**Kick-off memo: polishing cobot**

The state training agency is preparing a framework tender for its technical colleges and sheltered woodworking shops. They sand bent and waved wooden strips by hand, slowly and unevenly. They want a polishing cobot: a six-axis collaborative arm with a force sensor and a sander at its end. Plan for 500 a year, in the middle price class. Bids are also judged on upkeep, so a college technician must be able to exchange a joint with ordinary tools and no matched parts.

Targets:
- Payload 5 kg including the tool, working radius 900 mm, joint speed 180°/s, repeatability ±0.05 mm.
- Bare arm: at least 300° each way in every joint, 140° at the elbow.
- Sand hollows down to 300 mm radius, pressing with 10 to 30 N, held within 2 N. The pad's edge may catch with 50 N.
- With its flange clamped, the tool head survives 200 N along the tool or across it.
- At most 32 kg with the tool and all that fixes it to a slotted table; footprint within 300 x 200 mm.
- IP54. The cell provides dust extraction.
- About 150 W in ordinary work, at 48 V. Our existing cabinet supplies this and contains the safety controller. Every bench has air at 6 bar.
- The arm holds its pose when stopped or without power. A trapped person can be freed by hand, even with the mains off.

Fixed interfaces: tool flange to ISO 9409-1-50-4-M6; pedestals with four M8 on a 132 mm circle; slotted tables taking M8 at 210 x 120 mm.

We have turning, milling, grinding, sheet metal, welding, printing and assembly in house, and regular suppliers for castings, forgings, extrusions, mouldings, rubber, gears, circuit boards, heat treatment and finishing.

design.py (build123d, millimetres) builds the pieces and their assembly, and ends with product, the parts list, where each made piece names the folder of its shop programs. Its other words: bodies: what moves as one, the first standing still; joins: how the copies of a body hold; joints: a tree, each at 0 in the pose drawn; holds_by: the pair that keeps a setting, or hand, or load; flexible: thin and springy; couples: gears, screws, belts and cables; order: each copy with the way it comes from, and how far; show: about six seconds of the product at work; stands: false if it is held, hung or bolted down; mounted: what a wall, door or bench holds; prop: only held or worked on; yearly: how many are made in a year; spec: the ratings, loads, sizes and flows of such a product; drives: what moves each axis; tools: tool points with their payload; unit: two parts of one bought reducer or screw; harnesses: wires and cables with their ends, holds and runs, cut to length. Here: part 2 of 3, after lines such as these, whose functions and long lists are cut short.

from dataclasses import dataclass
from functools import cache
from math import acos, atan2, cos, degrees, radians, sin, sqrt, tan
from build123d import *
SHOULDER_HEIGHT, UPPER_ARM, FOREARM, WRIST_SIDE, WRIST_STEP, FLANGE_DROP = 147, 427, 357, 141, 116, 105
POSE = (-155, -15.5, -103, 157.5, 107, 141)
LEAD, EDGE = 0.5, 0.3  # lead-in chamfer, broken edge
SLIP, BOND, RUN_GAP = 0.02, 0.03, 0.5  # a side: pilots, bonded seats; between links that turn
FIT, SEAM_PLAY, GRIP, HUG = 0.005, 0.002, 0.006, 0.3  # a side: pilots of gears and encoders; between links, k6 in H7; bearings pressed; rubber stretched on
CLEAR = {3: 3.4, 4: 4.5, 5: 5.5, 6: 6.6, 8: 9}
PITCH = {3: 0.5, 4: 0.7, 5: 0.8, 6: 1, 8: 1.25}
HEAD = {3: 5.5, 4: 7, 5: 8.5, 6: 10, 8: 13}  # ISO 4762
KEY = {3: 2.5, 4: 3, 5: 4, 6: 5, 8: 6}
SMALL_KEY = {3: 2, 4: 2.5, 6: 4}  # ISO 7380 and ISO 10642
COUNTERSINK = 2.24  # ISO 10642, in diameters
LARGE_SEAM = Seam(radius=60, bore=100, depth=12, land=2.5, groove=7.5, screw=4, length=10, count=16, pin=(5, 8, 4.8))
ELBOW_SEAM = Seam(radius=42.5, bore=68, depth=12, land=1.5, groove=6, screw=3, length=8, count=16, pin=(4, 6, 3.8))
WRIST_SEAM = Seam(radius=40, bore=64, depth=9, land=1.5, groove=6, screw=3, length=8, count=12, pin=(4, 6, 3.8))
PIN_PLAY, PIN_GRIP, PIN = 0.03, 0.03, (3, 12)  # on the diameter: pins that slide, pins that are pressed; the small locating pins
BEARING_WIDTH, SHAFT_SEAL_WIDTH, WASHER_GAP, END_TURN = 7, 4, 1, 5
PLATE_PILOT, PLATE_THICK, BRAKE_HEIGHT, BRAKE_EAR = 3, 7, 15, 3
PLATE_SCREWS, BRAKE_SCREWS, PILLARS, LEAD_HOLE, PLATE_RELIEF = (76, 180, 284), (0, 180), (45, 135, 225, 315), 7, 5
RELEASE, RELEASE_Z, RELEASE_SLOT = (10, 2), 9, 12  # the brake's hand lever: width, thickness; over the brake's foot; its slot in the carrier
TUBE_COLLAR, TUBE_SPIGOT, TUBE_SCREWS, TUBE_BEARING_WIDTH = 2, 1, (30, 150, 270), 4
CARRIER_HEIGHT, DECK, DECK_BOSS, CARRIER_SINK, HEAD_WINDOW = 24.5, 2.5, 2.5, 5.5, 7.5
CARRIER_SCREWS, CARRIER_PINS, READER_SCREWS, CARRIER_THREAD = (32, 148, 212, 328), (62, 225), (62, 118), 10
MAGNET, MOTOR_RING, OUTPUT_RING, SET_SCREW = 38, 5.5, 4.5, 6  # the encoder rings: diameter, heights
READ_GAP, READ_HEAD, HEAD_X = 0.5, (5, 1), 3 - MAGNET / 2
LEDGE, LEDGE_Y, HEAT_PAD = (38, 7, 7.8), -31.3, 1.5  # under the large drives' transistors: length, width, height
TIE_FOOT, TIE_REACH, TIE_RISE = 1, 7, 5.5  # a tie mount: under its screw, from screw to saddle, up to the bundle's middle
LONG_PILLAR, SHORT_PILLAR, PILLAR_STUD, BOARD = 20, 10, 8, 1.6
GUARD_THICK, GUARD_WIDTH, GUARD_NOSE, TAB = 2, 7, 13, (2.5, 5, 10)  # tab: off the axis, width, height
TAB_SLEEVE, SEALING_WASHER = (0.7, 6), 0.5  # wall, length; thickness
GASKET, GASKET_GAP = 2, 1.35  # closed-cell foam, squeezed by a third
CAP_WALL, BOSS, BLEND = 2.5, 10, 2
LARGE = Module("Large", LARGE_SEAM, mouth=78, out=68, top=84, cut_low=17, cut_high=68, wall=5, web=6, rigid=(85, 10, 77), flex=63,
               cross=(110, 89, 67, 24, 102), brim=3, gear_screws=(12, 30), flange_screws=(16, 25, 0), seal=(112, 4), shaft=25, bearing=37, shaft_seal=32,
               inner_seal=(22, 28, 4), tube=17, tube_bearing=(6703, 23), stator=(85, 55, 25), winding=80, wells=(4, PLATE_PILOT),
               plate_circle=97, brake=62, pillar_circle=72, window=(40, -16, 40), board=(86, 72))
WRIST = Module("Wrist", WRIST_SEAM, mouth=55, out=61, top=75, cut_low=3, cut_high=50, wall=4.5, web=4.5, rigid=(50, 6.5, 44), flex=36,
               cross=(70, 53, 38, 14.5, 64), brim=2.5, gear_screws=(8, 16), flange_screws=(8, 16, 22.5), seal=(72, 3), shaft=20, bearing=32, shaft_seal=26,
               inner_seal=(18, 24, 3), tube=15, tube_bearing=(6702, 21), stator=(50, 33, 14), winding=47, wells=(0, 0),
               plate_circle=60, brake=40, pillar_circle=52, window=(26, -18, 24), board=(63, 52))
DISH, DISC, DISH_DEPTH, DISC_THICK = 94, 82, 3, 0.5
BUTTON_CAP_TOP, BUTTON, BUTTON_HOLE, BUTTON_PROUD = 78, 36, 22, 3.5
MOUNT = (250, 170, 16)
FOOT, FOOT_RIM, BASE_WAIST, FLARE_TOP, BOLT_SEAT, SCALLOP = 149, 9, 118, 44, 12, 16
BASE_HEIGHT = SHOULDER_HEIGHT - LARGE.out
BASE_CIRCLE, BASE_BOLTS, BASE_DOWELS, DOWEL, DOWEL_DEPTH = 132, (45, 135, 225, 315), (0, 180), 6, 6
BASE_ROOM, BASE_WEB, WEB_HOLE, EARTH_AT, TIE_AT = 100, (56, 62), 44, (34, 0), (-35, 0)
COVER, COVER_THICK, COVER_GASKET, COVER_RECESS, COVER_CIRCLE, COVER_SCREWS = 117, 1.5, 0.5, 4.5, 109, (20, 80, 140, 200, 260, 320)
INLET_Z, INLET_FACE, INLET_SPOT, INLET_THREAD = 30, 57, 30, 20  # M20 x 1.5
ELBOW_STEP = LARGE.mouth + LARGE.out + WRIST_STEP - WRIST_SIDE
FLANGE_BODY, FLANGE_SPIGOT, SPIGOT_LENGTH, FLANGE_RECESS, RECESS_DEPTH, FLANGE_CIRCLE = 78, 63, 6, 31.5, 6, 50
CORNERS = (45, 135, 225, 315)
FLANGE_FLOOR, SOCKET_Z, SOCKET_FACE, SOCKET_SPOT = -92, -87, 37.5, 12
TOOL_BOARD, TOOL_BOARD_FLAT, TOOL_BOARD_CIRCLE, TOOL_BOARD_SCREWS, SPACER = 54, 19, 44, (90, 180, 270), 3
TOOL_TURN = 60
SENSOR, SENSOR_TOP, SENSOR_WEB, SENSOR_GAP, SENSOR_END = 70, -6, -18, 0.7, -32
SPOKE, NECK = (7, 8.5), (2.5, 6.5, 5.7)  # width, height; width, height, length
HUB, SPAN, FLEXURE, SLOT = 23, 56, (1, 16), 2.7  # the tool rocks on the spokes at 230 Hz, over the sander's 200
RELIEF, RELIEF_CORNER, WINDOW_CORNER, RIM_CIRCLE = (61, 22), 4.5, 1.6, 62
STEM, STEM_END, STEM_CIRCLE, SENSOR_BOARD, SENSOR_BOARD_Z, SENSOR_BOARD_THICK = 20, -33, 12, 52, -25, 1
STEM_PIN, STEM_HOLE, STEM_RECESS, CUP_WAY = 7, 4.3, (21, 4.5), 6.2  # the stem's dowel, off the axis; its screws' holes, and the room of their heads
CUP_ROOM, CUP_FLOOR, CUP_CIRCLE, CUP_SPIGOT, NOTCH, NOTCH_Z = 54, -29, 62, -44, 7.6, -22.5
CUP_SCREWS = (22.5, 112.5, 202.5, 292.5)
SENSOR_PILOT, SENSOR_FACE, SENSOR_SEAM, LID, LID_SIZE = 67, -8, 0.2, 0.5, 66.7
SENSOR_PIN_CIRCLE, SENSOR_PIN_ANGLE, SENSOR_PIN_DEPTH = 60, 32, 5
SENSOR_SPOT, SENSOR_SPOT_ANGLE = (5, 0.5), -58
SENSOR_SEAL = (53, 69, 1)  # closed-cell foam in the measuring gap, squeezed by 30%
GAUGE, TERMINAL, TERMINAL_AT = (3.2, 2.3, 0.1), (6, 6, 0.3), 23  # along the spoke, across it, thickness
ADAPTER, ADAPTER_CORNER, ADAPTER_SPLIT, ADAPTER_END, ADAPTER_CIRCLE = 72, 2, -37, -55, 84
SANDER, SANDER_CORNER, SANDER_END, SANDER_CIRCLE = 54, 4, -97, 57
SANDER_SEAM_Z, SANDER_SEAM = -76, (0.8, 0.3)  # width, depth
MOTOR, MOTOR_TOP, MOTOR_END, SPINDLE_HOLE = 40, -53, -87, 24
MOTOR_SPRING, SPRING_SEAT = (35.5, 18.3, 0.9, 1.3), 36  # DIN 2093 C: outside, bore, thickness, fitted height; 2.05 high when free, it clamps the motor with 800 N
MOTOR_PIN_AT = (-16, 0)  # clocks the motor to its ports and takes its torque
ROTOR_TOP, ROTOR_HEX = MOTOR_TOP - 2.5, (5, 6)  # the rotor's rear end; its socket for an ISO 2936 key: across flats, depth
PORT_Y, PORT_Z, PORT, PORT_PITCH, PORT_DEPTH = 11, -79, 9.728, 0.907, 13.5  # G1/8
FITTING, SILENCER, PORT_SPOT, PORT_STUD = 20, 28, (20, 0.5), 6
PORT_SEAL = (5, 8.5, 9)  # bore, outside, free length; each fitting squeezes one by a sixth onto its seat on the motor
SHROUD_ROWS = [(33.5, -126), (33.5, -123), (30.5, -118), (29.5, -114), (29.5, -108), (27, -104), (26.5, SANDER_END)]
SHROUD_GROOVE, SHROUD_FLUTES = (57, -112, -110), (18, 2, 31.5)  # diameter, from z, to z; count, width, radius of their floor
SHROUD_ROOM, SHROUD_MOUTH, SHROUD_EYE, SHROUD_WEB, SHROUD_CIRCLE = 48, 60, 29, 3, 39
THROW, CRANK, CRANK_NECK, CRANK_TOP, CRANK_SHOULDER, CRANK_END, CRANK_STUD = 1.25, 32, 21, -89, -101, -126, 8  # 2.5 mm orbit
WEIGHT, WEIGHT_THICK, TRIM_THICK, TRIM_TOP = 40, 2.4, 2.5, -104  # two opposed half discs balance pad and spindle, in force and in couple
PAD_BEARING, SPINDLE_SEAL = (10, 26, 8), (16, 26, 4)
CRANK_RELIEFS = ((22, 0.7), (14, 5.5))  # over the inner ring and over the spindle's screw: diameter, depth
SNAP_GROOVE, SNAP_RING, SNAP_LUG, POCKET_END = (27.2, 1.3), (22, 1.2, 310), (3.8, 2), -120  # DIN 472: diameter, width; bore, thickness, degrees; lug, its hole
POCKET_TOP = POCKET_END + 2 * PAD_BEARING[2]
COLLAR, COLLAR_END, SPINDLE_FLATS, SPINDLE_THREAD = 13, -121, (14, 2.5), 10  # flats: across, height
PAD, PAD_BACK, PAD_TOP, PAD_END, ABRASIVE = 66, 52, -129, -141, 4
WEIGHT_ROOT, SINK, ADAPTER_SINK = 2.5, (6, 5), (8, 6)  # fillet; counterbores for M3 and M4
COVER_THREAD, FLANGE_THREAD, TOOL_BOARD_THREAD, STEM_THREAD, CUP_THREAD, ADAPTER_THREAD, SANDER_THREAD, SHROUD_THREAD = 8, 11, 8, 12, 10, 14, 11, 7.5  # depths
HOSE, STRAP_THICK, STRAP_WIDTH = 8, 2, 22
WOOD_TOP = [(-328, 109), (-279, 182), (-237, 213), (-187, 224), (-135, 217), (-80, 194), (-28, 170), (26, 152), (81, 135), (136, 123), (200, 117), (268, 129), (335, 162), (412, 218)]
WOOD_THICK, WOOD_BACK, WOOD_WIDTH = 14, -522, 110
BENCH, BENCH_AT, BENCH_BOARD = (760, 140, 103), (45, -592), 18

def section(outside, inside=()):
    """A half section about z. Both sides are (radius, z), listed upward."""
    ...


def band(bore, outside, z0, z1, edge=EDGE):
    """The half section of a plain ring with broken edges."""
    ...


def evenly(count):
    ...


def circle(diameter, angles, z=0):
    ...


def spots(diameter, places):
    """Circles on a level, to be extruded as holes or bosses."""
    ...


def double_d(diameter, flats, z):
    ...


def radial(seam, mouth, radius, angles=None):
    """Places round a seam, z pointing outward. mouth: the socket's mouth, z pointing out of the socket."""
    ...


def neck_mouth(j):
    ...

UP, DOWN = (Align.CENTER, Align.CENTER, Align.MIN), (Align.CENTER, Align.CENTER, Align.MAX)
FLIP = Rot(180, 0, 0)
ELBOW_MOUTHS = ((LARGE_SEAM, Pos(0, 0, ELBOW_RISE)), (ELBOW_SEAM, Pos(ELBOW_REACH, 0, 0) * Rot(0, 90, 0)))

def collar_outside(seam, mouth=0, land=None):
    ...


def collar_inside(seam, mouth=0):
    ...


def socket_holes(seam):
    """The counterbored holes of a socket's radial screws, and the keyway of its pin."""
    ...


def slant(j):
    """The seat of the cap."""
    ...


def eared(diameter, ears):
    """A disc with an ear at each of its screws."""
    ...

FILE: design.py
def make_brake(j):
    """Its lever stands out where the cap's seat is lowest. With the cap off, a finger holds the brake open by it, without any power; it springs back. Drawn at rest"""
    with BuildPart() as part:
        with BuildSketch(Plane.XY.offset(j.brake_z + RELEASE_Z)):
            RectangleRounded(j.room - 2, RELEASE[0], 3, align=(Align.MAX, Align.CENTER))
            with Locations((-j.brake_circle / 2, 0)):
                Circle((HEAD[3] + 1) / 2, mode=Mode.SUBTRACT)
        extrude(amount=RELEASE[1])
        extrude(eared(j.brake, circle(j.brake_circle, BRAKE_SCREWS, j.brake_z)), BRAKE_EAR)
        extrude(spots(j.brake, [(0, 0, j.brake_z)]), BRAKE_HEIGHT)
        extrude(spots(j.shaft + 2, [(0, 0, j.brake_z)]), BRAKE_HEIGHT, mode=Mode.SUBTRACT)
        extrude(spots(j.brake - 5, [(0, 0, j.brake_z + 1.9)]), 3.2, mode=Mode.SUBTRACT)
    return part.part


def make_brake_disc(j):
    with BuildPart() as part:
        extrude(spots(j.brake - 7, [(0, 0, j.brake_z + 2)]), 3)
        extrude(double_d(j.shaft_end, j.flats + 2 * BOND, j.brake_z), BRAKE_HEIGHT, mode=Mode.SUBTRACT)
    return part.part


def set_screws(j):
    """Where the set screws of the two encoder rings bear, z pointing outward: on a flat of the motor shaft, and on the cable tube.
    The rings carry no load: the screws take thread locker and only 0.15 N m, half of what would dent the tube."""
    return [Pos(-r, 0, z) * Rot(0, -90, 0) for r, z in ((j.flats / 2, (j.motor_ring_z + j.shaft_top) / 2), (j.tube / 2 - FIT, j.output_ring_z + OUTPUT_RING / 2))]


def make_motor_encoder_ring(j):
    with BuildPart() as part:
        revolve(band(j.inner_seal[0] - 1.5, MAGNET, j.motor_ring_z, j.motor_ring_z + MOTOR_RING), Axis.Z)
        extrude(spots(j.shaft_end, [(0, 0, j.shaft_top)]), -MOTOR_RING, mode=Mode.SUBTRACT)
        with Locations(set_screws(j)[0]):
            Cylinder(3 / 2, MAGNET / 2, align=UP, mode=Mode.SUBTRACT)
    return part.part


def make_output_encoder_ring(j):
    """Its hub stands on the inner ring of the tube's bearing, which sets the read gap."""
    with BuildPart() as part:
        revolve(band(j.tube, MAGNET, j.output_ring_z, j.tube_top), Axis.Z)
        revolve(band(j.tube, j.tube + 1.8, j.deck_z + TUBE_BEARING_WIDTH, j.output_ring_z + 1, 0.1), Axis.Z)
        with Locations(set_screws(j)[1] * Pos(0, 0, -1)):
            Cylinder(3 / 2, MAGNET / 2, align=UP, mode=Mode.SUBTRACT)
    return part.part


def make_encoder_reader(j):
    """One plate, with a read head toward each ring."""
    low = j.motor_ring_z + MOTOR_RING + READ_GAP
    with BuildPart() as part:
        extrude(eared(MAGNET + 6, circle(j.pillar_circle, READER_SCREWS, j.reader_z)), BOARD)
        extrude(spots(j.deck_boss, [(0, 0, j.reader_z)]), BOARD, mode=Mode.SUBTRACT)
        with Locations((HEAD_X, 0, low)):
            Box(READ_HEAD[0], READ_HEAD[0], j.output_ring_z - READ_GAP - low, align=UP)
    return part.part


def make_heat_pad():
    with BuildPart() as part:
        Box(*LEDGE[:2], HEAT_PAD, align=UP)
    return part.part


def make_grommet(j):
    r = j.tube / 2 - 1
    with BuildPart() as part:
        revolve(section([(r, -4, 0.2), (r, 0), (r + 0.9, 0), (r + 0.9, 1.2, EDGE)], [(r - 0.5, -4), (r - 0.5, 1.2, 0.8)]), Axis.Z)
    return part.part


def make_pillar(length):
    with BuildPart() as part:
        with BuildSketch():
            RegularPolygon(HEAD[3] / 2, 6, major_radius=False, rotation=30)
        extrude(amount=length)
        Cylinder(3 / 2, PILLAR_STUD, align=DOWN)
        extrude(spots(3, [(0, 0, length)]), -PILLAR_STUD, mode=Mode.SUBTRACT)
    return part.part


# ================================================================ standard parts
def make_screw(standard, d, length):
    tip = [(0.39 * d, -length), (d / 2, 0.12 * d - length)]
    head, key, deep = {"ISO4762": ([(d / 2, 0), (HEAD[d] / 2, 0), (HEAD[d] / 2, d, d / 10)], KEY[d], 0.55 * d),
                       "ISO7380": ([(d / 2, 0), (0.95 * d, 0), (0.95 * d, 0.08 * d), (0.86 * d, 0.22 * d), (0.4 * d, 0.55 * d)], SMALL_KEY.get(d), 0.35 * d),
                       "ISO10642": ([(d / 2, d / 2 - COUNTERSINK * d / 2), (COUNTERSINK * d / 2, 0)], SMALL_KEY.get(d), 0.44 * d)}[standard]
    with BuildPart() as part:
        revolve(section(tip + head, [(0, -length), (0, head[-1][1])]), Axis.Z)
        with BuildSketch(Plane.XY.offset(head[-1][1])):
            RegularPolygon(key / 2, 6, major_radius=False)
        extrude(amount=-deep, mode=Mode.SUBTRACT)
    return part.part


def make_set_screw(d, length):
    """ISO 4026."""
    with BuildPart() as part:
        revolve(section([(0.39 * d, -length), (d / 2, 0.12 * d - length), (d / 2, 0)], [(0, -length), (0, 0)]), Axis.Z)
        with BuildSketch():
            RegularPolygon(d / 4, 6, major_radius=False)
        extrude(amount=-2, mode=Mode.SUBTRACT)
    return part.part


def make_pin(d, length):
    with BuildPart() as part:
        Cylinder(d / 2, length, align=UP)
        chamfer(part.edges().filter_by(GeomType.CIRCLE), d / 10)
    return part.part


def make_washer(bore, outside, thick):
    with BuildPart() as part:
        Cylinder(outside / 2, thick, align=UP)
        Hole(bore / 2)
    return part.part


def make_fitting(thread, reach, across, collar_length, barrel, length, bore=0):
    """A socket, hose fitting or silencer: thread below z = 0, then a hexagon and a barrel."""
    with BuildPart() as part:
        Cylinder(thread / 2, reach, align=DOWN)
        with BuildSketch():
            RegularPolygon(across / 2, 6, major_radius=False)
        extrude(amount=collar_length)
        Cylinder(barrel / 2, length, align=UP)
        chamfer(part.edges().sort_by(Axis.Z)[-1], barrel / 16)
        if bore:
            Hole(bore / 2)
    return part.part


def make_tie_mount():
    with BuildPart() as part:
        with BuildSketch():
            Rectangle(TIE_REACH, 7, align=(Align.MIN, Align.CENTER))
            with Locations((TIE_REACH, 0)):
                Circle(7 / 2)
                Circle(3.2 / 2, mode=Mode.SUBTRACT)
        extrude(amount=TIE_FOOT)
        Box(5, 7, 3.5, align=UP)
        with Locations((0, 0, TIE_FOOT)):
            Box(5, 3.5, 1.5, align=UP, mode=Mode.SUBTRACT)
    return part.part


def make_base_socket():
    with BuildPart() as part:
        add(make_fitting(INLET_THREAD, 10, 25, 12, 23, 26))
        extrude(spots(20, [(0, 0, 26)]), -10, mode=Mode.SUBTRACT)
        extrude(spots(1, circle(13, evenly(9), 16) + circle(5, evenly(3), 16)), 7)
    return part.part


def make_tool_socket():
    """M8, IEC 61076-2-104."""
    with BuildPart() as part:
        add(make_fitting(8, 9, 10, 3.5, 9, 5))
        extrude(spots(6.5, [(0, 0, 5)]), -7, mode=Mode.SUBTRACT)
    return part.part


def make_sensor_plug():
    with BuildPart() as part:
        revolve(section([(3.25, -6, EDGE), (3.25, 0), (5.5, 0, LEAD), (5.5, 8, LEAD), (4.5, 8), (4.5, 15), (2.8, 20)], [(0, -6), (0, 20)]), Axis.Z)
    return part.part


def make_button():
    with BuildPart() as part:
        revolve(section([(BUTTON_HOLE / 2 - 0.1, -5, LEAD), (BUTTON_HOLE / 2 - 0.1, 0), (BUTTON / 2, 0), (BUTTON / 2, BUTTON_PROUD - 1, 1),
                         (BUTTON / 2 - 5, BUTTON_PROUD - 1), (BUTTON / 2 - 6, BUTTON_PROUD)], [(0, -5), (0, BUTTON_PROUD)]), Axis.Z)
    return part.part


# ================================================================ flange and force sensor
def tool_flange_profile():
    body, face, step = FLANGE_BODY / 2, -FLANGE_DROP, SPIGOT_LENGTH - FLANGE_DROP
    outside = [(FLANGE_SPIGOT / 2, face, 1), (FLANGE_SPIGOT / 2, step), (body, step, 1), (body, -WRIST.out - WRIST_SEAM.band), *collar_outside(WRIST_SEAM, -WRIST.out, body)]
    inside = [(FLANGE_RECESS / 2, face, LEAD), (FLANGE_RECESS / 2, face + RECESS_DEPTH), (0, face + RECESS_DEPTH), (0, FLANGE_FLOOR),
              (WRIST_SEAM.throat, FLANGE_FLOOR), *collar_inside(WRIST_SEAM, -WRIST.out)]
    return outside, inside


TOOL_SOCKET = Pos(SOCKET_FACE, 0, SOCKET_Z) * Rot(0, 90, 0)


def make_tool_flange():
    with BuildPart() as part:
        revolve(section(*tool_flange_profile()), Axis.Z)
        add(Pos(0, 0, -WRIST.out) * socket_holes(WRIST_SEAM), mode=Mode.SUBTRACT)
        extrude(spots(6, circle(FLANGE_CIRCLE, CORNERS, -FLANGE_DROP)), FLANGE_THREAD, mode=Mode.SUBTRACT)
        extrude(spots(DOWEL, circle(FLANGE_CIRCLE, [0], -FLANGE_DROP)), DOWEL_DEPTH, mode=Mode.SUBTRACT)
        extrude(spots(3, circle(TOOL_BOARD_CIRCLE, TOOL_BOARD_SCREWS, FLANGE_FLOOR)), -TOOL_BOARD_THREAD, mode=Mode.SUBTRACT)
        with Locations(TOOL_SOCKET):
            Cylinder(SOCKET_SPOT / 2, 3, align=UP, mode=Mode.SUBTRACT)
            Cylinder(8 / 2, 12, align=DOWN, mode=Mode.SUBTRACT)
    return part.part


def make_tool_board():
    with BuildPart() as part:
        with BuildSketch():
            Circle(TOOL_BOARD / 2)
            split(bisect_by=Plane.YZ.offset(TOOL_BOARD_FLAT), keep=Keep.BOTTOM)
        extrude(amount=BOARD)
        extrude(spots(3.2, circle(TOOL_BOARD_CIRCLE, TOOL_BOARD_SCREWS)), BOARD, mode=Mode.SUBTRACT)
    return part.part


def sensor_plate_profile():
    spigot, pilot = FLANGE_RECESS / 2 - SLIP, SENSOR_PILOT / 2 - SLIP
    return [(pilot, SENSOR_FACE, EDGE), (pilot, SENSOR_TOP), (SENSOR / 2, SENSOR_TOP, EDGE), (SENSOR / 2, 0, LEAD), (spigot, 0), (spigot, 3, LEAD)], [(10, SENSOR_FACE), (10, 3)]


FLANGE_BOLTS = [a - TOOL_TURN for a in CORNERS]
SENSOR_RIM, LID_Z = SENSOR_TOP - SENSOR_SEAM, SENSOR_FACE - LID
SPOT_SEAT = Rot(0, 0, SENSOR_SPOT_ANGLE) * Pos(SENSOR / 2 - SENSOR_SPOT[1], 0, (SENSOR_TOP + SENSOR_WEB) / 2) * Rot(0, 90, 0)


def make_sensor_plate():
    with BuildPart() as part:
        revolve(section(*sensor_plate_profile()), Axis.Z)
        with Locations([Pos(p) * FLIP for p in circle(FLANGE_CIRCLE, FLANGE_BOLTS, SENSOR_FACE)]):
            CounterSinkHole(CLEAR[6] / 2, COUNTERSINK * 6 / 2, counter_sink_angle=90)
        extrude(spots(DOWEL - PIN_GRIP, circle(FLANGE_CIRCLE, [-TOOL_TURN])), SENSOR_FACE, mode=Mode.SUBTRACT)
        extrude(spots(PIN[0] - PIN_GRIP, circle(SENSOR_PIN_CIRCLE, [SENSOR_PIN_ANGLE])), SENSOR_FACE, mode=Mode.SUBTRACT)
        extrude(spots(3, circle(RIM_CIRCLE, CORNERS)), SENSOR_FACE, mode=Mode.SUBTRACT)
    return part.part


LID_HOLES = circle(RIM_CIRCLE, CORNERS) + circle(SENSOR_PIN_CIRCLE, [SENSOR_PIN_ANGLE])


def make_sensor_lid():
    """Bedded in flange sealant, it closes the sensor before this is calibrated."""
    with BuildPart() as part:
        Cylinder(LID_SIZE / 2, LID, align=UP)
        extrude(spots(CLEAR[3], LID_HOLES), LID, mode=Mode.SUBTRACT)
    return part.part


def sensor_body_profile(stock=0):
    """stock: on the two pilots, which are ground."""
    ledge, stem, pilot = SENSOR_BOARD_Z + SENSOR_BOARD_THICK, STEM / 2 - SLIP / 2 + stock, SENSOR_PILOT / 2 - stock
    dish, floor = HUB / 2 + NECK[2], SENSOR_WEB + NECK[1]
    outside = [(stem, STEM_END, EDGE + stock), (stem, ledge), (STEM / 2 + 1, ledge), (STEM / 2 + 1, SENSOR_WEB), (SENSOR / 2, SENSOR_WEB, LEAD), (SENSOR / 2, SENSOR_RIM, EDGE)]
    return outside, [(0, STEM_END), (0, floor), (dish, floor), (dish + LID_Z - floor, LID_Z), (pilot, LID_Z), (pilot, SENSOR_RIM, EDGE + stock)]


def sensor_window():
    """One of the four openings between hub, spokes and flexure plates."""
    side, neck, hub, span = SPOKE[0] / 2, NECK[0] / 2, HUB / 2, SPAN / 2
    flank = [(hub, neck), (hub + NECK[2], neck), (hub + NECK[2] + side - neck, side), (span, side), (span, FLEXURE[1] / 2)]
    return [*flank, *(p[::-1] for p in reversed(flank)), (hub, hub)]


SLOT_RADIUS = SPAN / 2 + FLEXURE[0] + SLOT / 2


def make_sensor_body():
    with BuildPart() as part:
        revolve(section(*sensor_body_profile()), Axis.Z)
        with BuildSketch(Plane.XY.offset(SENSOR_TOP)):
            for angle in (0, 90):
                RectangleRounded(*RELIEF, RELIEF_CORNER, rotation=angle)
        extrude(amount=SENSOR_WEB + SPOKE[1] - SENSOR_TOP, mode=Mode.SUBTRACT)
        with BuildSketch(Plane.XY.offset(SENSOR_TOP)) as openings:
            with PolarLocations(0, 4):
                Polygon(sensor_window(), align=None)
            fillet(openings.vertices(), WINDOW_CORNER)
            with PolarLocations(SLOT_RADIUS, 4):
                SlotOverall(FLEXURE[1], SLOT, rotation=90)
        extrude(amount=SENSOR_WEB - SENSOR_TOP, mode=Mode.SUBTRACT)
        with Locations([Pos(p) * FLIP for p in circle(RIM_CIRCLE, CORNERS, SENSOR_WEB)]):
            CounterBoreHole(CLEAR[3] / 2, SINK[0] / 2, SINK[1])
        extrude(spots(4, circle(STEM_CIRCLE, CORNERS, STEM_END)), STEM_THREAD, mode=Mode.SUBTRACT)
        extrude(spots(PIN[0] + PIN_PLAY, [(STEM_PIN, 0, STEM_END)]), PIN[1] / 2 + 1, mode=Mode.SUBTRACT)
        extrude(spots(PIN[0] + PIN_PLAY, circle(SENSOR_PIN_CIRCLE, [SENSOR_PIN_ANGLE], LID_Z)), -SENSOR_PIN_DEPTH, mode=Mode.SUBTRACT)
        with Locations(SPOT_SEAT):
            Cylinder(SENSOR_SPOT[0] / 2, 1, align=UP, mode=Mode.SUBTRACT)
    return part.part


def make_foil(size):
    """A flat gauge with two grids side by side, or the solder terminal of a spoke."""
    with BuildPart() as part:
        Box(*size, align=UP)
    return part.part


def make_sensor_board():
    with BuildPart() as part:
        Cylinder(SENSOR_BOARD / 2, SENSOR_BOARD_THICK, align=UP)
        Hole(STEM / 2 + 0.1)
    return part.part


def sensor_cup_profile():
    spigot, rim = FLANGE_RECESS / 2 - SLIP, SENSOR_WEB - SENSOR_GAP
    return [(spigot, CUP_SPIGOT, LEAD), (spigot, SENSOR_END), (SENSOR / 2, SENSOR_END, LEAD), (SENSOR / 2, rim, LEAD)], [
        (0, CUP_SPIGOT), (0, STEM_END), (STEM / 2, STEM_END), (STEM / 2, CUP_FLOOR, EDGE), (CUP_ROOM / 2, CUP_FLOOR), (CUP_ROOM / 2, rim, EDGE)]


def make_sensor_cup():
    """On the stem by a pilot, a hardened dowel and four M4 at 5 kN each: the face stays shut to 45 N m of tilt, and the dowel alone bears wrist 3's peak."""
    with BuildPart() as part:
        revolve(section(*sensor_cup_profile()), Axis.Z)
        extrude(spots(STEM_RECESS[0], [(0, 0, CUP_SPIGOT)]), STEM_RECESS[1], mode=Mode.SUBTRACT)
        extrude(spots(STEM_HOLE, circle(STEM_CIRCLE, CORNERS, CUP_SPIGOT)), STEM_END - CUP_SPIGOT, mode=Mode.SUBTRACT)
        extrude(spots(PIN[0] - PIN_GRIP, [(STEM_PIN, 0, CUP_SPIGOT)]), STEM_END - CUP_SPIGOT, mode=Mode.SUBTRACT)
        extrude(spots(4, circle(CUP_CIRCLE, CUP_SCREWS, SENSOR_END)), CUP_THREAD, mode=Mode.SUBTRACT)
        extrude(spots(CUP_WAY, circle(RIM_CIRCLE, CORNERS, SENSOR_END)), SENSOR_WEB - SENSOR_END, mode=Mode.SUBTRACT)  # the closed sensor is screwed on through these
        with Locations((CUP_CIRCLE / 2, 0, NOTCH_Z - NOTCH / 2)):
            Box(12, NOTCH, 2 * NOTCH, align=UP, mode=Mode.SUBTRACT)
    return part.part


def make_sensor_seal():
    with BuildPart() as part:
        add(make_washer(*SENSOR_SEAL))
        with BuildSketch(), PolarLocations(SENSOR / 2, 4, CORNERS[0]):
            SlotCenterToCenter(SENSOR - RIM_CIRCLE, CUP_WAY)
        extrude(amount=SENSOR_SEAL[2], mode=Mode.SUBTRACT)
    return part.part


def make_cable_bush():
    with BuildPart() as part:
        Box(7, NOTCH, NOTCH)
        Cylinder(3.2 / 2, 7, rotation=(0, 90, 0), mode=Mode.SUBTRACT)
    return part.part


# ================================================================ adapter and sander
def make_adapter_plate():
    with BuildPart() as part:
        with BuildSketch(Plane.XY.offset(ADAPTER_SPLIT)):
            RectangleRounded(ADAPTER, ADAPTER, ADAPTER_CORNER)
            Circle(FLANGE_RECESS / 2, mode=Mode.SUBTRACT)
        extrude(amount=SENSOR_END - ADAPTER_SPLIT)
        chamfer(part.faces().sort_by(Axis.Z)[-1].inner_wires()[0].edges(), LEAD)
        extrude(spots(CLEAR[5], circle(ADAPTER_CIRCLE, CORNERS, ADAPTER_SPLIT)), SENSOR_END - ADAPTER_SPLIT, mode=Mode.SUBTRACT)
        with Locations([Pos(p) * FLIP for p in circle(CUP_CIRCLE, CUP_SCREWS, ADAPTER_SPLIT)]):
            CounterSinkHole(CLEAR[4] / 2, COUNTERSINK * 4 / 2, counter_sink_angle=90)
    return part.part


def make_adapter_block():
    with BuildPart() as part:
        with BuildSketch(Plane.XY.offset(ADAPTER_END)):
            RectangleRounded(ADAPTER, ADAPTER, ADAPTER_CORNER)
        extrude(amount=ADAPTER_SPLIT - ADAPTER_END)
        seat, spring, eye, clear, roof = MOTOR / 2, SPRING_SEAT / 2, FLANGE_RECESS / 2, MOTOR_TOP + RUN_GAP, MOTOR_TOP + MOTOR_SPRING[3]
        revolve(section([(seat + LEAD, ADAPTER_END), (seat, ADAPTER_END + LEAD), (seat, clear), (spring, clear), (spring, roof), (eye, roof),
                         (eye, ADAPTER_SPLIT - LEAD), (eye + LEAD, ADAPTER_SPLIT)], [(0, ADAPTER_END), (0, ADAPTER_SPLIT)]), Axis.Z, mode=Mode.SUBTRACT)
        extrude(spots(5, circle(ADAPTER_CIRCLE, CORNERS, ADAPTER_SPLIT)), -ADAPTER_THREAD, mode=Mode.SUBTRACT)
        with Locations(circle(SANDER_CIRCLE, CORNERS, ADAPTER_SPLIT)):
            CounterBoreHole(CLEAR[4] / 2, ADAPTER_SINK[0] / 2, ADAPTER_SINK[1])
    return part.part


PORTS = [Pos(SANDER / 2 - PORT_SPOT[1], y, PORT_Z) * Rot(0, 90, 0) for y in (-PORT_Y, PORT_Y)]


def make_sander_body():
    with BuildPart() as part:
        with BuildSketch(Plane.XY.offset(SANDER_END)):
            RectangleRounded(SANDER, SANDER, SANDER_CORNER)
        extrude(amount=ADAPTER_END - SANDER_END)
        with BuildSketch(Plane.XY.offset(SANDER_SEAM_Z)):
            Rectangle(SANDER + 2, SANDER + 2)
            RectangleRounded(SANDER - 2 * SANDER_SEAM[1], SANDER - 2 * SANDER_SEAM[1], SANDER_CORNER - SANDER_SEAM[1], mode=Mode.SUBTRACT)
        extrude(amount=SANDER_SEAM[0], mode=Mode.SUBTRACT)
        seat, eye = MOTOR / 2, SPINDLE_HOLE / 2
        revolve(section([(eye, SANDER_END), (eye, MOTOR_END), (seat, MOTOR_END), (seat, ADAPTER_END - LEAD), (seat + LEAD, ADAPTER_END)],
                        [(0, SANDER_END), (0, ADAPTER_END)]), Axis.Z, mode=Mode.SUBTRACT)
        extrude(spots(4, circle(SANDER_CIRCLE, CORNERS, ADAPTER_END)), -SANDER_THREAD, mode=Mode.SUBTRACT)
        extrude(spots(3, circle(SHROUD_CIRCLE, CORNERS, SANDER_END)), SHROUD_THREAD, mode=Mode.SUBTRACT)
        extrude(spots(PIN[0] - PIN_GRIP, [(*MOTOR_PIN_AT, SANDER_END)]), MOTOR_END - SANDER_END, mode=Mode.SUBTRACT)
        with Locations(PORTS):
            Cylinder(PORT / 2, PORT_DEPTH, align=DOWN, mode=Mode.SUBTRACT)
            Cylinder(PORT_SPOT[0] / 2, PORT_SPOT[1], align=UP, mode=Mode.SUBTRACT)
    return part.part


def shroud_profile():
    web, mouth = SANDER_END - SHROUD_WEB, SHROUD_ROWS[0][1]
    return SHROUD_ROWS, [(SHROUD_MOUTH / 2, mouth), (SHROUD_ROOM / 2, mouth + 14), (SHROUD_ROOM / 2, web), (SHROUD_EYE / 2, web), (SHROUD_EYE / 2, SANDER_END)]


def make_shroud():
    with BuildPart() as part:
        revolve(section(*shroud_profile()), Axis.Z)
        with BuildSketch(Plane.XY.offset(SHROUD_GROOVE[1])):
            Circle(SHROUD_ROWS[0][0])
            Circle(SHROUD_GROOVE[0] / 2, mode=Mode.SUBTRACT)
        extrude(amount=SHROUD_GROOVE[2] - SHROUD_GROOVE[1], mode=Mode.SUBTRACT)
        count, width, floor = SHROUD_FLUTES
        with BuildSketch(Plane.XY.offset(SHROUD_GROOVE[1])), PolarLocations(floor + 2 * width, count):
            SlotOverall(4 * width, width)
        extrude(amount=SHROUD_ROWS[0][1] - SHROUD_GROOVE[1], mode=Mode.SUBTRACT)
        extrude(spots(CLEAR[3], circle(SHROUD_CIRCLE, CORNERS, SANDER_END)), -SHROUD_WEB, mode=Mode.SUBTRACT)
    return part.part

def make_air_motor():
    with BuildPart() as part:
        revolve(band(12.1, MOTOR - 2 * SLIP, MOTOR_END, MOTOR_TOP, LEAD), Axis.Z)
        extrude(spots(30, [(-2, 0, MOTOR_END + 4)]), 24, mode=Mode.SUBTRACT)
        extrude(spots(PIN[0] + 0.1, [(*MOTOR_PIN_AT, MOTOR_END)]), 3.3, mode=Mode.SUBTRACT)
        with Locations(PORTS):
            Cylinder(PORT_SEAL[0] / 2, SANDER / 2, align=DOWN, mode=Mode.SUBTRACT)
            Cylinder(PORT / 2, PORT_DEPTH, align=DOWN, mode=Mode.SUBTRACT)
    return part.part


def make_motor_spring():
    outside, bore, thick, height = MOTOR_SPRING
    with BuildPart() as part:
        revolve(section([(outside / 2, height - thick), (outside / 2, height)], [(bore / 2, 0), (bore / 2, thick)]), Axis.Z)
    return part.part


def make_air_rotor():
    with BuildPart() as part:
        extrude(spots(12, [(0, 0, CRANK_TOP)]), ROTOR_TOP - CRANK_TOP)
        extrude(spots(25.6, [(0, 0, MOTOR_END + 4.1)]), 23.8)
        extrude(spots(8, [(0, 0, CRANK_TOP)]), -CRANK_STUD)
        with BuildSketch(Plane.XY.offset(ROTOR_TOP)):
            RegularPolygon(ROTOR_HEX[0] / 2, 6, major_radius=False)
        extrude(amount=-ROTOR_HEX[1], mode=Mode.SUBTRACT)
    return part.part


def make_eccentric():
    with BuildPart() as part:
        extrude(spots(CRANK, [(0, 0, CRANK_END)]), CRANK_SHOULDER - CRANK_END)
        extrude(spots(CRANK_NECK, [(0, 0, CRANK_SHOULDER)]), CRANK_TOP - CRANK_SHOULDER)
        for z, thick, side in ((CRANK_END, WEIGHT_THICK, Keep.BOTTOM), (TRIM_TOP, -TRIM_THICK, Keep.TOP)):
            with BuildSketch(Plane.XY.offset(z)):
                Circle(WEIGHT / 2)
                split(bisect_by=Plane.YZ, keep=side)
            extrude(amount=thick)
        fillet(part.edges().filter_by(Axis.Z).filter_by(lambda e: abs(abs(e.center().Y) - CRANK / 2) < 0.01), WEIGHT_ROOT)
        extrude(spots(PAD_BEARING[1] - 2 * GRIP, [(THROW, 0, CRANK_END)]), POCKET_TOP - CRANK_END, mode=Mode.SUBTRACT)
        chamfer(part.faces().sort_by(Axis.Z)[0].inner_wires()[0].edges(), EDGE)
        extrude(spots(SNAP_GROOVE[0], [(THROW, 0, POCKET_END)]), -SNAP_GROOVE[1], mode=Mode.SUBTRACT)
        for diameter, depth in CRANK_RELIEFS:
            extrude(spots(diameter, [(THROW, 0, POCKET_TOP)]), depth, mode=Mode.SUBTRACT)
        extrude(spots(8, [(0, 0, CRANK_TOP)]), POCKET_TOP - CRANK_TOP, mode=Mode.SUBTRACT)
    return part.part


def pad_spindle_profile(stock=0):
    """stock: on the seal's track and the bearings' seat, which are ground. The closed retaining ring passes over the track."""
    shank, track, top, core = PAD_BEARING[0] / 2 + stock, SPINDLE_SEAL[0] / 2 + stock, POCKET_TOP - 0.2, (6 - PITCH[6]) / 2
    outside = [(track, PAD_TOP, LEAD + stock), (track, COLLAR_END, EDGE + stock), (COLLAR / 2, COLLAR_END), (COLLAR / 2, POCKET_END), (shank, POCKET_END), (shank, top, EDGE + stock)]
    return outside, [(3, PAD_TOP), (3, PAD_TOP + SPINDLE_THREAD), (core, PAD_TOP + SPINDLE_THREAD), (core, top - SPINDLE_THREAD), (3, top - SPINDLE_THREAD), (3, top)]


def make_pad_spindle():
    with BuildPart() as part:
        revolve(section(*pad_spindle_profile()), Axis.Z)
        with Locations((0, 0, PAD_TOP)), GridLocations(SPINDLE_FLATS[0] + 4, 0, 2, 1):
            Box(4, SPINDLE_SEAL[0], SPINDLE_FLATS[1], align=UP, mode=Mode.SUBTRACT)
    return part.part


def make_retaining_ring():
    bore, thick, arc = SNAP_RING
    lugs = circle(SNAP_GROOVE[0] - SNAP_LUG[0] - 0.2, (0, arc))
    with BuildPart() as part:
        revolve(section([(SNAP_GROOVE[0] / 2, 0), (SNAP_GROOVE[0] / 2, thick)], [(bore / 2, 0), (bore / 2, thick)]), Axis.Z, arc)
        extrude(spots(SNAP_LUG[0], lugs), thick)
        extrude(spots(SNAP_LUG[1], lugs), thick, mode=Mode.SUBTRACT)
    return part.part


def make_pad():
    with BuildPart() as part:
        revolve(section([(PAD / 2, PAD_END), (PAD / 2, PAD_END + 3), (PAD_BACK / 2, PAD_TOP), (3, PAD_TOP), (3, PAD_TOP + 7, LEAD)], [(0, PAD_END), (0, PAD_TOP + 7)]), Axis.Z)
    return part.part


def make_abrasive_disc():
    with BuildPart() as part:
        extrude(spots(PAD + 1, [(0, 0, PAD_END)]), -ABRASIVE)
    return part.part


# ================================================================ straps and work
def hose_spot(strap):
    return circle(2 * strap[1] + HOSE, [strap[2]])[0][:2]


def make_strap(strap, tail=()):
    """A hook-and-loop strap round a link and the hose."""
    with BuildPart() as part:
        with BuildSketch(Plane.YZ.offset(strap[0])):
            if tail:
                with BuildLine():
                    Spline(tail)
                    offset(amount=STRAP_THICK / 2)
                make_face()
            for more, mode in ((STRAP_THICK, Mode.ADD), (0, Mode.SUBTRACT)):
                large, small, at = strap[1] + more, HOSE / 2 + more, Vector(hose_spot(strap))
                spread = degrees(acos((large - small) / at.length))
                ways = [Vector(p) for p in circle(2, (strap[2] - spread, strap[2] + spread))]
                with BuildLine():
                    ThreePointArc(ways[1] * large, at.normalized() * -large, ways[0] * large)
                    Line(ways[0] * large, at + ways[0] * small)
                    ThreePointArc(at + ways[0] * small, at + at.normalized() * small, at + ways[1] * small)
                    Line(at + ways[1] * small, ways[1] * large)
                make_face(mode=mode)
        extrude(amount=STRAP_WIDTH / 2, both=True)
    return part.part


def make_wood():
    with BuildPart() as part:
        with BuildSketch(Plane.XZ.offset(-WOOD_BACK)):
            with BuildLine():
                top = Spline(WOOD_TOP)
                under = Spline([top @ (k / 24) + (top % (k / 24)).rotate(Axis.Z, -90) * WOOD_THICK for k in range(25)])
                Line(top @ 0, under @ 0)
                Line(top @ 1, under @ 1)
            make_face()
        extrude(amount=WOOD_WIDTH, dir=(0, -1, 0))
    return part.part


def make_bench():
    with BuildPart() as part:
        Box(*BENCH, align=UP)
        Box(BENCH[0] - 2 * BENCH_BOARD, BENCH[1], BENCH[2] - BENCH_BOARD, align=UP, mode=Mode.SUBTRACT)
    return part.part


# ================================================================ the chain of links
def onto(j):
    """From a housing to the housing whose output sits in its neck."""
    return Pos(j.mouth + j.out, 0, 0) * Rot(0, 90, 0)


def chain():
    """The frames of the six housings, of their six outputs, and of the elbow."""
    o1 = Pos(0, 0, MOUNT[2] + SHOULDER_HEIGHT)
    h1 = o1 * Rot(0, 0, POSE[0])
    o2 = h1 * onto(LARGE)
    h2 = o2 * Rot(0, 0, 180 + POSE[1])
    h3 = h2 * Pos(UPPER_ARM, 0, 0) * Rot(0, 0, 180)
    o3 = h3 * Rot(0, 0, 180 + POSE[2])
    elbow = o3 * Pos(0, 0, -ELBOW_STEP)
    h4 = elbow * Pos(FOREARM, 0, 0) * Rot(0, 180, 0)
    o4 = h4 * Rot(0, 0, POSE[3])
    h5 = o4 * onto(WRIST).inverse()
    o5 = h5 * Rot(0, 0, POSE[4])
    h6 = o5 * onto(WRIST).inverse()
    return (h1, h2, h3, h4, h5, h6), (o1, o2, o3, o4, o5, h6 * Rot(0, 0, POSE[5])), elbow


HOUSINGS, OUTPUTS, ELBOW = chain()
SIZES = (LARGE,) * 3 + (WRIST,) * 3
BASE, FLANGE = Pos(0, 0, MOUNT[2]), OUTPUTS[5]
TOOL = FLANGE * Pos(0, 0, -FLANGE_DROP) * Rot(0, 0, TOOL_TURN)
INLET = BASE * Pos(0, INLET_FACE, INLET_Z) * Rot(-90, 0, 0)
BASE_TIE = BASE * Pos(*TIE_AT, BASE_WEB[0]) * FLIP
FLANGE_TIE = FLANGE * Rot(0, 0, TOOL_BOARD_SCREWS[1]) * Pos(TOOL_BOARD_CIRCLE / 2 - TIE_REACH, 0, FLANGE_FLOOR + SPACER + BOARD)
LINKS = ("base", "shoulder", "upper arm", "forearm", "wrist 1", "wrist 2", "flange")
AXES = ("base", "shoulder", "elbow", "wrist 1", "wrist 2", "wrist 3")
HOUSING_LINK = [LINKS[n + (n < 2)] for n in range(6)]
OUTPUT_LINK = [LINKS[n + (n >= 2)] for n in range(6)]


def at(frame, x=0, y=0, z=0):
    return [round(v, 3) for v in (frame * Pos(x, y, z)).position]


def way(frame, x=0, y=0, z=0):
    return [round(v, 6) for v in (frame * Pos(x, y, z)).position - frame.position]


# ================================================================ copies, joins and order of assembly
# Screws are of class 12.9 in the gears and seams. Every thread but the pad's takes medium thread locker, which also seals it.
PLACES, BODIES, JOINS = {}, {link: [] for link in LINKS}, []


def fit(piece, body, *places):
    """Places copies of a piece on a body, and gives their names."""
    names = [f"{piece}-{len(PLACES.get(piece, ())) + k + 1}" for k in range(len(places))]
    PLACES.setdefault(piece, []).extend(places)
    BODIES.setdefault(body, []).extend(names)
    return names


def put(names, frame, side=1, travel=40, join=None):
    """A step of the order: the copies come along the frame's z."""
    if join:
        JOINS.extend([name, *join] for name in names)
    return {"put": names, "from": way(frame, z=side), "travel": travel}


def group(name, steps, frame, side=1, travel=40):
    return [{"group": name, "steps": steps}, put([f"@{name}"], frame, side, travel)]


def screws(piece, body, frame, points, side=1, travel=40):
    return put(fit(piece, body, *(frame * Pos(p) * (Pos() if side > 0 else FLIP) for p in points)), frame, side, travel)


def seam_screws(seam, body, mouth):
    return [put(fit(f"Screw M{seam.screw}x{seam.length}", body, place), place, 1, 18) for place in radial(seam, mouth, seam.seat)]


def seam_pin(seam, body, mouth, spigot):
    place, = radial(seam, mouth, seam.pin_foot, [0])
    return put(fit(f"Seam pin {seam.pin[0]}", body, place), place, 1, 18, (spigot, "press"))


def link(piece, body, *ends):
    """A tube with a pin in each spigot. ends: the seam and the socket's mouth at each."""
    near = ends[0][1]
    return group(f"{body} tube", [{"put": fit(piece, body, near)}, *(seam_pin(seam, body, mouth, f"{piece}-1") for seam, mouth in ends)], near)


def ball_bearing(number, frame, z, shaft, seat, side=1, travel=60):
    """shaft, seat: the body of that ring; then the copy that it is joined to and how."""
    rings = [fit(f"Bearing {number} {ring} ring", body, frame * Pos(0, 0, z))[0] for ring, (body, *_) in (("inner", shaft), ("outer", seat))]
    JOINS.extend([ring, *join] for ring, (_, *join) in zip(rings, (shaft, seat)) if join)
    return put(rings, frame, side, travel)


def tie_mount(body, seat, travel=20):
    return [put(fit("Tie mount", body, seat), seat, 1, travel), screws("Button screw M3x6", body, seat, [(TIE_REACH, 0, TIE_FOOT)], 1, travel)]


def named(n, piece):
    return f"{SIZES[n].name} {piece}-{n % 3 + 1}"


def module(n):
    """The steps that build joint n + 1 on the bench."""
    j, h, o = SIZES[n], HOUSINGS[n], OUTPUTS[n]
    case, output, rotor = HOUSING_LINK[n], OUTPUT_LINK[n], f"{AXES[n]} rotor"
    home, shaft, tube, plate, bell = (named(n, piece) for piece in ("housing", "motor shaft", "cable tube", "brake plate", "carrier"))

    def own(piece, body=case, z=0, turn=Pos()):
        return fit(f"{j.name} {piece}", body, (o if body == output else h) * Pos(0, 0, z) * turn)

    def encoder_ring(kind, body, seat):
        return [put(fit(f"{j.name} {kind} encoder ring", body, h), h, 1, 50), screws(f"Set screw M3x{SET_SCREW}", body, h * seat, [(0, 0, SET_SCREW)], 1, 20)]

    return [
        {"put": own("housing")},
        put(own("shaft seal", z=j.shaft_seal_z), h, 1, 110, (home, "press")),
        put(own("stator"), h, 1, 100, (home, "glue")),
        *group(rotor, [{"put": own("motor shaft", rotor)}, put(own("rotor", rotor), h, 1, 70, (shaft, "glue")),
                       ball_bearing(6800 + j.shaft // 5, h, j.front_z, (rotor, shaft, "press"), (case, home, "glue"), -1),
                       ball_bearing(6800 + j.shaft // 5, h, j.rear_z, (rotor, shaft, "press"), (case,))], h, 1, 160),
        put(own("wave washer", z=j.rear_z + BEARING_WIDTH), h, 1, 70),
        *group(f"{AXES[n]} brake plate", [{"put": own("brake plate")}, put(fit("Lead bush", case, h * Pos(0, j.lead_y, j.belt)), h, 1, 15, (plate, "glue")),
                                          put(fit("Locating pin", case, *(h * Pos(p) for p in circle(j.pillar_circle, CARRIER_PINS, j.belt))), h, 1, 15, (plate, "press"))], h, 1, 70),
        screws(f"Screw M{j.screw}x{4 * j.screw}", case, h, circle(j.plate_circle, PLATE_SCREWS, j.brake_z), 1, 70),
        put(own("brake") + own("brake disc", rotor), h, 1, 60),
        screws("Screw M3x8", case, h, circle(j.brake_circle, BRAKE_SCREWS, j.brake_z + BRAKE_EAR), 1, 60),
        put(own("flexspline"), h, -1, 50),
        put(own("cross roller outer ring") + own("cross roller inner ring", output), h, -1, 50),
        screws(f"Screw M{j.screw}x{j.gear_screws[1]}", case, h, circle(j.cross[4], evenly(j.gear_screws[0]), j.outer_z), -1, 50),
        put(own("wave generator", rotor), h, -1, 30, (shaft, "press")),  # the shaft stands on its other end meanwhile
        put(own("generator ring", rotor), h, -1, 30, (shaft, "snap")),
        put(own("rigid ring", output), h, -1, 30),
        put(own("output seal", z=j.seal_top, turn=FLIP), h, -1, 30, (home, "press")),
        *group(f"{AXES[n]} output", [{"put": own("output flange", output)}, seam_pin(j.seam, output, o * Pos(0, 0, -j.out), named(n, "output flange")),
                                     put(own("inner seal", output, j.rigid_z, FLIP), h, 1, 30, (named(n, "output flange"), "press"))], h, -1),
        screws(f"Screw M{j.screw}x{j.flange_screws[1]}", output, o, circle(j.rigid[2], j.flange_angles, j.foot), -1, 30),
        *encoder_ring("motor", rotor, set_screws(j)[0]),
        *group(f"{AXES[n]} carrier", [{"put": own("carrier")}, ball_bearing(j.tube_bearing[0], h, j.deck_z, (output,), (case, bell, "glue"), -1),
                                      *tie_mount(case, h * j.tie_seat)], h, 1, 60),
        screws("Screw M3x25", case, h, circle(j.pillar_circle, CARRIER_SCREWS, j.reader_z - CARRIER_SINK), 1, 60),
        put(own("cable tube", output), h, -1, 140),
        screws("Button screw M3x6", output, o, circle(j.tube_circle, TUBE_SCREWS, j.foot - TUBE_COLLAR), -1, 20),
        put(own("encoder reader"), h, 1, 50),
        screws("Screw M3x8", case, h, circle(j.pillar_circle, READER_SCREWS, j.reader_z + BOARD)),
        *encoder_ring("output", output, set_screws(j)[1]),
        put(own("grommet", output, j.tube_top), h, 1, 40, (tube, "glue")),
        put(own("grommet", output, j.foot - TUBE_COLLAR, FLIP), h, -1, 20, (tube, "glue")),
        *([put(fit("Heat pad", case, h * Pos(0, LEDGE_Y, j.reader_z + LEDGE[2])), h, join=(bell, "glue"))] if j is LARGE else []),
        screws("Short pillar", case, h, circle(j.pillar_circle, PILLARS, j.reader_z)),
        put(own("drive board", z=j.board_z), h),
        screws("Short pillar", case, h, circle(j.pillar_circle, PILLARS[1:3], j.board_z + BOARD)),
        screws("Pillar washer", case, h, circle(j.pillar_circle, PILLARS[::3], j.board_z + BOARD)),
        screws("Long pillar", case, h, circle(j.pillar_circle, PILLARS[::3], j.board_z + BOARD + GUARD_THICK)),
    ]


def capping(n):
    """The steps that close joint n + 1, once the bus is threaded."""
    j, h, case = SIZES[n], HOUSINGS[n], HOUSING_LINK[n]
    lid = fit("Button cap" if n == 5 else f"{j.name} cap", case, h)
    guard = [{"put": fit(f"{j.name} wire guard", case, h * Pos(0, 0, j.guard_z))},
             put(fit("Tab sleeve", case, h * Pos(-TAB[0] - GUARD_THICK / 2, 0, j.guard_z + TAB[2] - TAB_SLEEVE[1])), h, 1, 10, (named(n, "wire guard"), "glue"))]
    steps = [*group(f"{AXES[n]} guard", guard, h),
             screws("Short pillar", case, h, circle(j.pillar_circle, PILLARS[1:3], j.guard_z + GUARD_THICK)),
             put(fit(f"{j.name} gasket", case, h * slant(j).offset((GASKET_GAP - GASKET) / 2).location), h, 1, 70, (named(n, "housing"), "glue"))]
    if n == 5:
        steps += group("button cap", [{"put": lid}, put(fit("Teach button", case, h * Pos(0, 0, BUTTON_CAP_TOP)), h, 1, 20, (lid[0], "glue"))], h, 1, 80)
    else:
        steps.append(put(lid, h, 1, 80))
    steps.append(screws("Sealing washer", case, h, circle(j.pillar_circle, PILLARS, j.boss_z + CAP_WALL), 1, 25))
    steps.append(screws("Screw M3x8", case, h, circle(j.pillar_circle, PILLARS, j.boss_z + CAP_WALL + SEALING_WASHER), 1, 25))
    if j is LARGE:
        steps.append(put(fit("Cap disc", case, h * Pos(0, 0, j.top - DISH_DEPTH)), h, 1, 15, (lid[0], "glue")))
    return steps


def foot():
    steps = [
        {"put": fit("Base", "base", BASE)},
        put(fit("Base socket", "base", INLET), INLET, 1, 30),
        put(fit("Earth washer", "base", BASE * Pos(*EARTH_AT, BASE_WEB[0]) * FLIP), BASE, -1, 70),
        screws("Screw M4x6", "base", BASE, [(*EARTH_AT, BASE_WEB[0] - 0.8)], -1, 70),
        *tie_mount("base", BASE_TIE, 70),
        *group("joint 1", module(0), BASE),
        *seam_screws(LARGE_SEAM, "base", BASE * Pos(0, 0, BASE_HEIGHT)),
        put(fit("Base gasket", "base", BASE * Pos(0, 0, COVER_RECESS - COVER_GASKET)), BASE, -1, 20),
        put(fit("Base cover", "base", BASE * Pos(0, 0, COVER_RECESS - COVER_GASKET - COVER_THICK)), BASE, -1, 20),
        screws("Button screw M3x6", "base", BASE, circle(COVER_CIRCLE, COVER_SCREWS, COVER_RECESS - COVER_GASKET - COVER_THICK), -1, 20),
    ]
    dowels = fit("Dowel", "base", *(BASE * Pos(p) for p in circle(BASE_CIRCLE, BASE_DOWELS, 1 - DOWEL_DEPTH)))
    bolts = [{"put": fit("Screw M8x25", "base", BASE * Pos(p)), "path": [[0, 0, 40], [p[0] / 2, p[1] / 2, 0]]} for p in circle(BASE_CIRCLE, BASE_BOLTS, BOLT_SEAT)]
    return [{"put": fit("Mounting plate", "base", Pos())}, put(dowels, BASE, 1, 20, ("Mounting plate-1", "press")), *group("foot", steps, BASE), *bolts]


def flange():
    return [
        {"put": fit("Tool flange", "flange", FLANGE)},
        screws("Board spacer", "flange", FLANGE, circle(TOOL_BOARD_CIRCLE, TOOL_BOARD_SCREWS, FLANGE_FLOOR)),
        put(fit("Tool board", "flange", FLANGE * Pos(0, 0, FLANGE_FLOOR + SPACER)), FLANGE),
        screws("Screw M3x10", "flange", FLANGE, circle(TOOL_BOARD_CIRCLE, TOOL_BOARD_SCREWS[::2], FLANGE_FLOOR + SPACER + BOARD)),
        put(fit("Tie mount", "flange", FLANGE_TIE), FLANGE),
        screws("Screw M3x10", "flange", FLANGE_TIE, [(TIE_REACH, 0, TIE_FOOT)]),
        put(fit("Tool socket", "flange", FLANGE * TOOL_SOCKET), FLANGE * TOOL_SOCKET, 1, 20),
    ]


def arm():
    h, o = HOUSINGS, OUTPUTS
    necks = [frame * neck_mouth(j) for frame, j in zip(h, SIZES)]
    bend_in, bend_out = (ELBOW * mouth for _, mouth in ELBOW_MOUTHS)
    last = FLANGE * Pos(0, 0, -WRIST.out)
    steps = [
        *group("joint 2", module(1), necks[0]), *seam_screws(LARGE_SEAM, "shoulder", necks[0]),
        *link("Upper arm", "upper arm", (LARGE_SEAM, necks[1]), (LARGE_SEAM, necks[2])), *seam_screws(LARGE_SEAM, "upper arm", necks[1]),
        *group("joint 3", module(2), necks[1]), *seam_screws(LARGE_SEAM, "upper arm", necks[2]),
        put(fit("Elbow", "forearm", ELBOW), ELBOW, -1), *seam_screws(LARGE_SEAM, "forearm", bend_in),
        *link("Forearm", "forearm", (ELBOW_SEAM, bend_out), (WRIST_SEAM, necks[3])), *seam_screws(ELBOW_SEAM, "forearm", bend_out),
        *group("joint 4", module(3), bend_out), *seam_screws(WRIST_SEAM, "forearm", necks[3]),
        *group("joint 5", module(4), o[3], -1), *seam_screws(WRIST_SEAM, "wrist 1", necks[4]),
        *group("joint 6", module(5), o[4], -1), *seam_screws(WRIST_SEAM, "wrist 2", necks[5]),
        *group("tool flange", flange(), FLANGE, -1), *seam_screws(WRIST_SEAM, "flange", last),
    ]
    rings = [("Large joint ring", "base", BASE * Pos(0, 0, BASE_HEIGHT)), ("Large joint ring", "shoulder", necks[0]), ("Upper arm ring", "upper arm", necks[1]),
             ("Upper arm ring", "upper arm", necks[2]), ("Large joint ring", "forearm", bend_in), ("Elbow ring", "forearm", bend_out), ("Forearm ring", "forearm", necks[3]),
             ("Wrist joint ring", "wrist 1", necks[4]), ("Wrist joint ring", "wrist 2", necks[5]), ("Wrist joint ring", "flange", last)]
    # Each ring is slipped over its link before the seam closes, and rolled into the groove last
    return steps + [step for n in range(6) for step in capping(n)] + [{"put": fit(*ring), "in_place": "opened"} for ring in rings]


SPOKES = [TOOL * Rot(0, 0, a) * Pos(0, 0, SENSOR_WEB) for a in (0, 90, 180, 270)]
GAUGE_AT = HUB / 2 + WINDOW_CORNER + GAUGE[0] / 2
# One gauge on each face of a neck, its grids toward the hub. Opposite gauges make a full bridge, in which the spoke's stretch and its warmth cancel.
FACES = {"top": Pos(GAUGE_AT, 0, NECK[1]), "underside": Pos(GAUGE_AT, 0, 0) * FLIP,
         "left": Pos(GAUGE_AT, NECK[0] / 2, NECK[1] / 2) * Rot(-90, 0, 0), "right": Pos(GAUGE_AT, -NECK[0] / 2, NECK[1] / 2) * Rot(90, 0, 0)}


def sensor():
    plate = [{"put": fit("Sensor plate", "flange", TOOL)},
             put(fit("Dowel", "flange", FLANGE * Pos(FLANGE_CIRCLE / 2, 0, 1 - DOWEL_DEPTH - FLANGE_DROP)), TOOL, 1, 15, ("Sensor plate-1", "press")),
             put(fit("Locating pin", "flange", TOOL * Pos(*circle(SENSOR_PIN_CIRCLE, [SENSOR_PIN_ANGLE], -PIN[1] - LEAD))), TOOL, -1, 15, ("Sensor plate-1", "press"))]
    cup = [{"put": fit("Sensor cup", "flange", TOOL)},
           put(fit("Stem pin", "flange", TOOL * Pos(STEM_PIN, 0, STEM_END - PIN[1] / 2)), TOOL, 1, 25, ("Sensor cup-1", "press")),
           put(fit("Cable bush", "flange", TOOL * Pos(CUP_CIRCLE / 2, 0, NOTCH_Z)), TOOL, 1, 15, ("Sensor cup-1", "glue")),
           put(fit("Sensor seal", "flange", TOOL * Pos(0, 0, SENSOR_WEB - SENSOR_GAP)), TOOL, 1, 15, ("Sensor cup-1", "glue"))]
    unit = [{"put": fit("Sensor body", "flange", TOOL)},
            *(put(fit("Strain gauge", "flange", spoke * face), TOOL, 1 if name == "top" else -1, 25, ("Sensor body-1", "glue")) for spoke in SPOKES for name, face in FACES.items()),
            put(fit("Gauge terminal", "flange", *(spoke * Pos(TERMINAL_AT, 0) * FLIP for spoke in SPOKES)), TOOL, -1, 20, ("Sensor body-1", "glue")),
            put(fit("Sensor board", "flange", TOOL * Pos(0, 0, SENSOR_BOARD_Z)), TOOL, -1, 20, ("Sensor body-1", "glue")),
            put(fit("Sensor lid", "flange", TOOL * Pos(0, 0, LID_Z)), TOOL, 1, 15, ("Sensor body-1", "glue")),
            *group("sensor cup", cup, TOOL, -1, 25),
            screws("Screw M4x16", "flange", TOOL, circle(STEM_CIRCLE, CORNERS, CUP_SPIGOT + STEM_RECESS[1]), -1, 25)]
    return [
        *group("sensor plate", plate, TOOL, -1, 20),
        screws("Countersunk screw M6x16", "flange", TOOL, circle(FLANGE_CIRCLE, FLANGE_BOLTS, SENSOR_FACE), -1, 20),
        *group("sensor", unit, TOOL, -1, 20),
        screws("Screw M3x12", "flange", TOOL, circle(RIM_CIRCLE, CORNERS, SENSOR_WEB + SINK[1]), -1),
        put(fit("Adapter plate", "flange", TOOL), TOOL, -1, 20),
        screws("Countersunk screw M4x12", "flange", TOOL, circle(CUP_CIRCLE, CUP_SCREWS, ADAPTER_SPLIT), -1, 20),
        put(fit("Sensor plug", "flange", FLANGE * TOOL_SOCKET * Pos(0, 0, 5)), FLANGE * TOOL_SOCKET, 1, 15, ("Tool socket-1", "press")),
    ]


def sander():
    orbit = TOOL * Pos(THROW, 0, 0)
    spindle = [{"put": fit("Pad spindle", "pad", orbit)},
               *(ball_bearing(6000, orbit, POCKET_END + k * PAD_BEARING[2], ("pad",), ("sander", "Eccentric-1", "press"), travel=25) for k in (0, 1)),
               put(fit("Spindle washer", "pad", orbit * Pos(0, 0, POCKET_TOP)), TOOL, 1, 10),
               screws("Button screw M6x8", "pad", orbit, [(0, 0, POCKET_TOP + 1.6)], 1, 15)]
    # A sleeve presses the bearings home by their outer rings. Pliers set the ring in the open mouth, and the seal closes that last.
    crank = [{"put": fit("Eccentric", "sander", TOOL)}, *group("pad spindle", spindle, TOOL, -1, 35),
             put(fit("Retaining ring", "sander", orbit * Pos(0, 0, POCKET_END - SNAP_RING[1])), TOOL, -1, 20, ("Eccentric-1", "snap")),
             put(fit("Spindle seal", "sander", orbit * Pos(0, 0, CRANK_END)), TOOL, -1, 20, ("Eccentric-1", "press"))]
    head = [
        {"put": fit("Sander body", "flange", TOOL)},
        put(fit("Motor pin", "flange", TOOL * Pos(*MOTOR_PIN_AT, SANDER_END + 1)), TOOL, -1, 20, ("Sander body-1", "press")),
        put(fit("Air motor", "flange", TOOL) + fit("Air rotor", "sander", TOOL), TOOL, 1, 60),
        put(fit("Motor spring", "flange", TOOL * Pos(0, 0, MOTOR_TOP)), TOOL, 1, 10),
        put(fit("Adapter block", "flange", TOOL), TOOL, 1, 20),
        screws("Screw M4x20", "flange", TOOL, circle(SANDER_CIRCLE, CORNERS, ADAPTER_SPLIT - ADAPTER_SINK[1]), 1, 30),
        put(fit("Shroud", "flange", TOOL), TOOL, -1, 20),
        screws("Screw M3x8", "flange", TOOL, circle(SHROUD_CIRCLE, CORNERS, SANDER_END - SHROUD_WEB), -1, 40),
        *group("eccentric", crank, TOOL, -1, 45),  # tightened to 6 N m by its lower weight, while a hex key through the adapter block holds the rotor
        put(fit("Port seal", "flange", *(TOOL * port * Pos(0, 0, -(PORT_STUD + PORT_DEPTH + PORT_SEAL[2]) / 2) for port in PORTS)), TOOL * PORTS[0], 1, 20),
        put(fit("Air fitting", "flange", TOOL * PORTS[0]), TOOL * PORTS[0], 1, 15),
        put(fit("Silencer", "flange", TOOL * PORTS[1]), TOOL * PORTS[1], 1, 15),
        put(fit("Pad", "pad", orbit), TOOL, -1, 15),
        put(fit("Abrasive disc", "pad", orbit), TOOL, -1, 10, ("Pad-1", "glue")),
    ]
    corners = [{"put": fit("Screw M5x16", "flange", TOOL * Pos(p)), "path": [way(TOOL, z=18), way(TOOL, p[0] / 2, p[1] / 2)]} for p in circle(ADAPTER_CIRCLE, CORNERS, SENSOR_END)]
    return [*group("sander", head, TOOL, -1, 20), *corners]


ORDER = [*foot(), *arm(), *sensor(), *sander(),
         {"put": fit("Upper arm strap", "upper arm", HOUSINGS[1]), "in_place": "wound"}, {"put": fit("Forearm strap", "forearm", ELBOW), "in_place": "wound"},
         {"put": fit("Bench", "base", Pos(*BENCH_AT)), "from": [0, -1, 0], "travel": 150}, {"put": fit("Wood strip", "base", Pos()), "from": [0, -1, 0], "travel": 150}]
JOINS += [["Upper arm strap-1", "Upper arm-1", "tie"], ["Forearm strap-1", "Forearm-1", "tie"], ["Wood strip-1", "Bench-1", "rests"]]
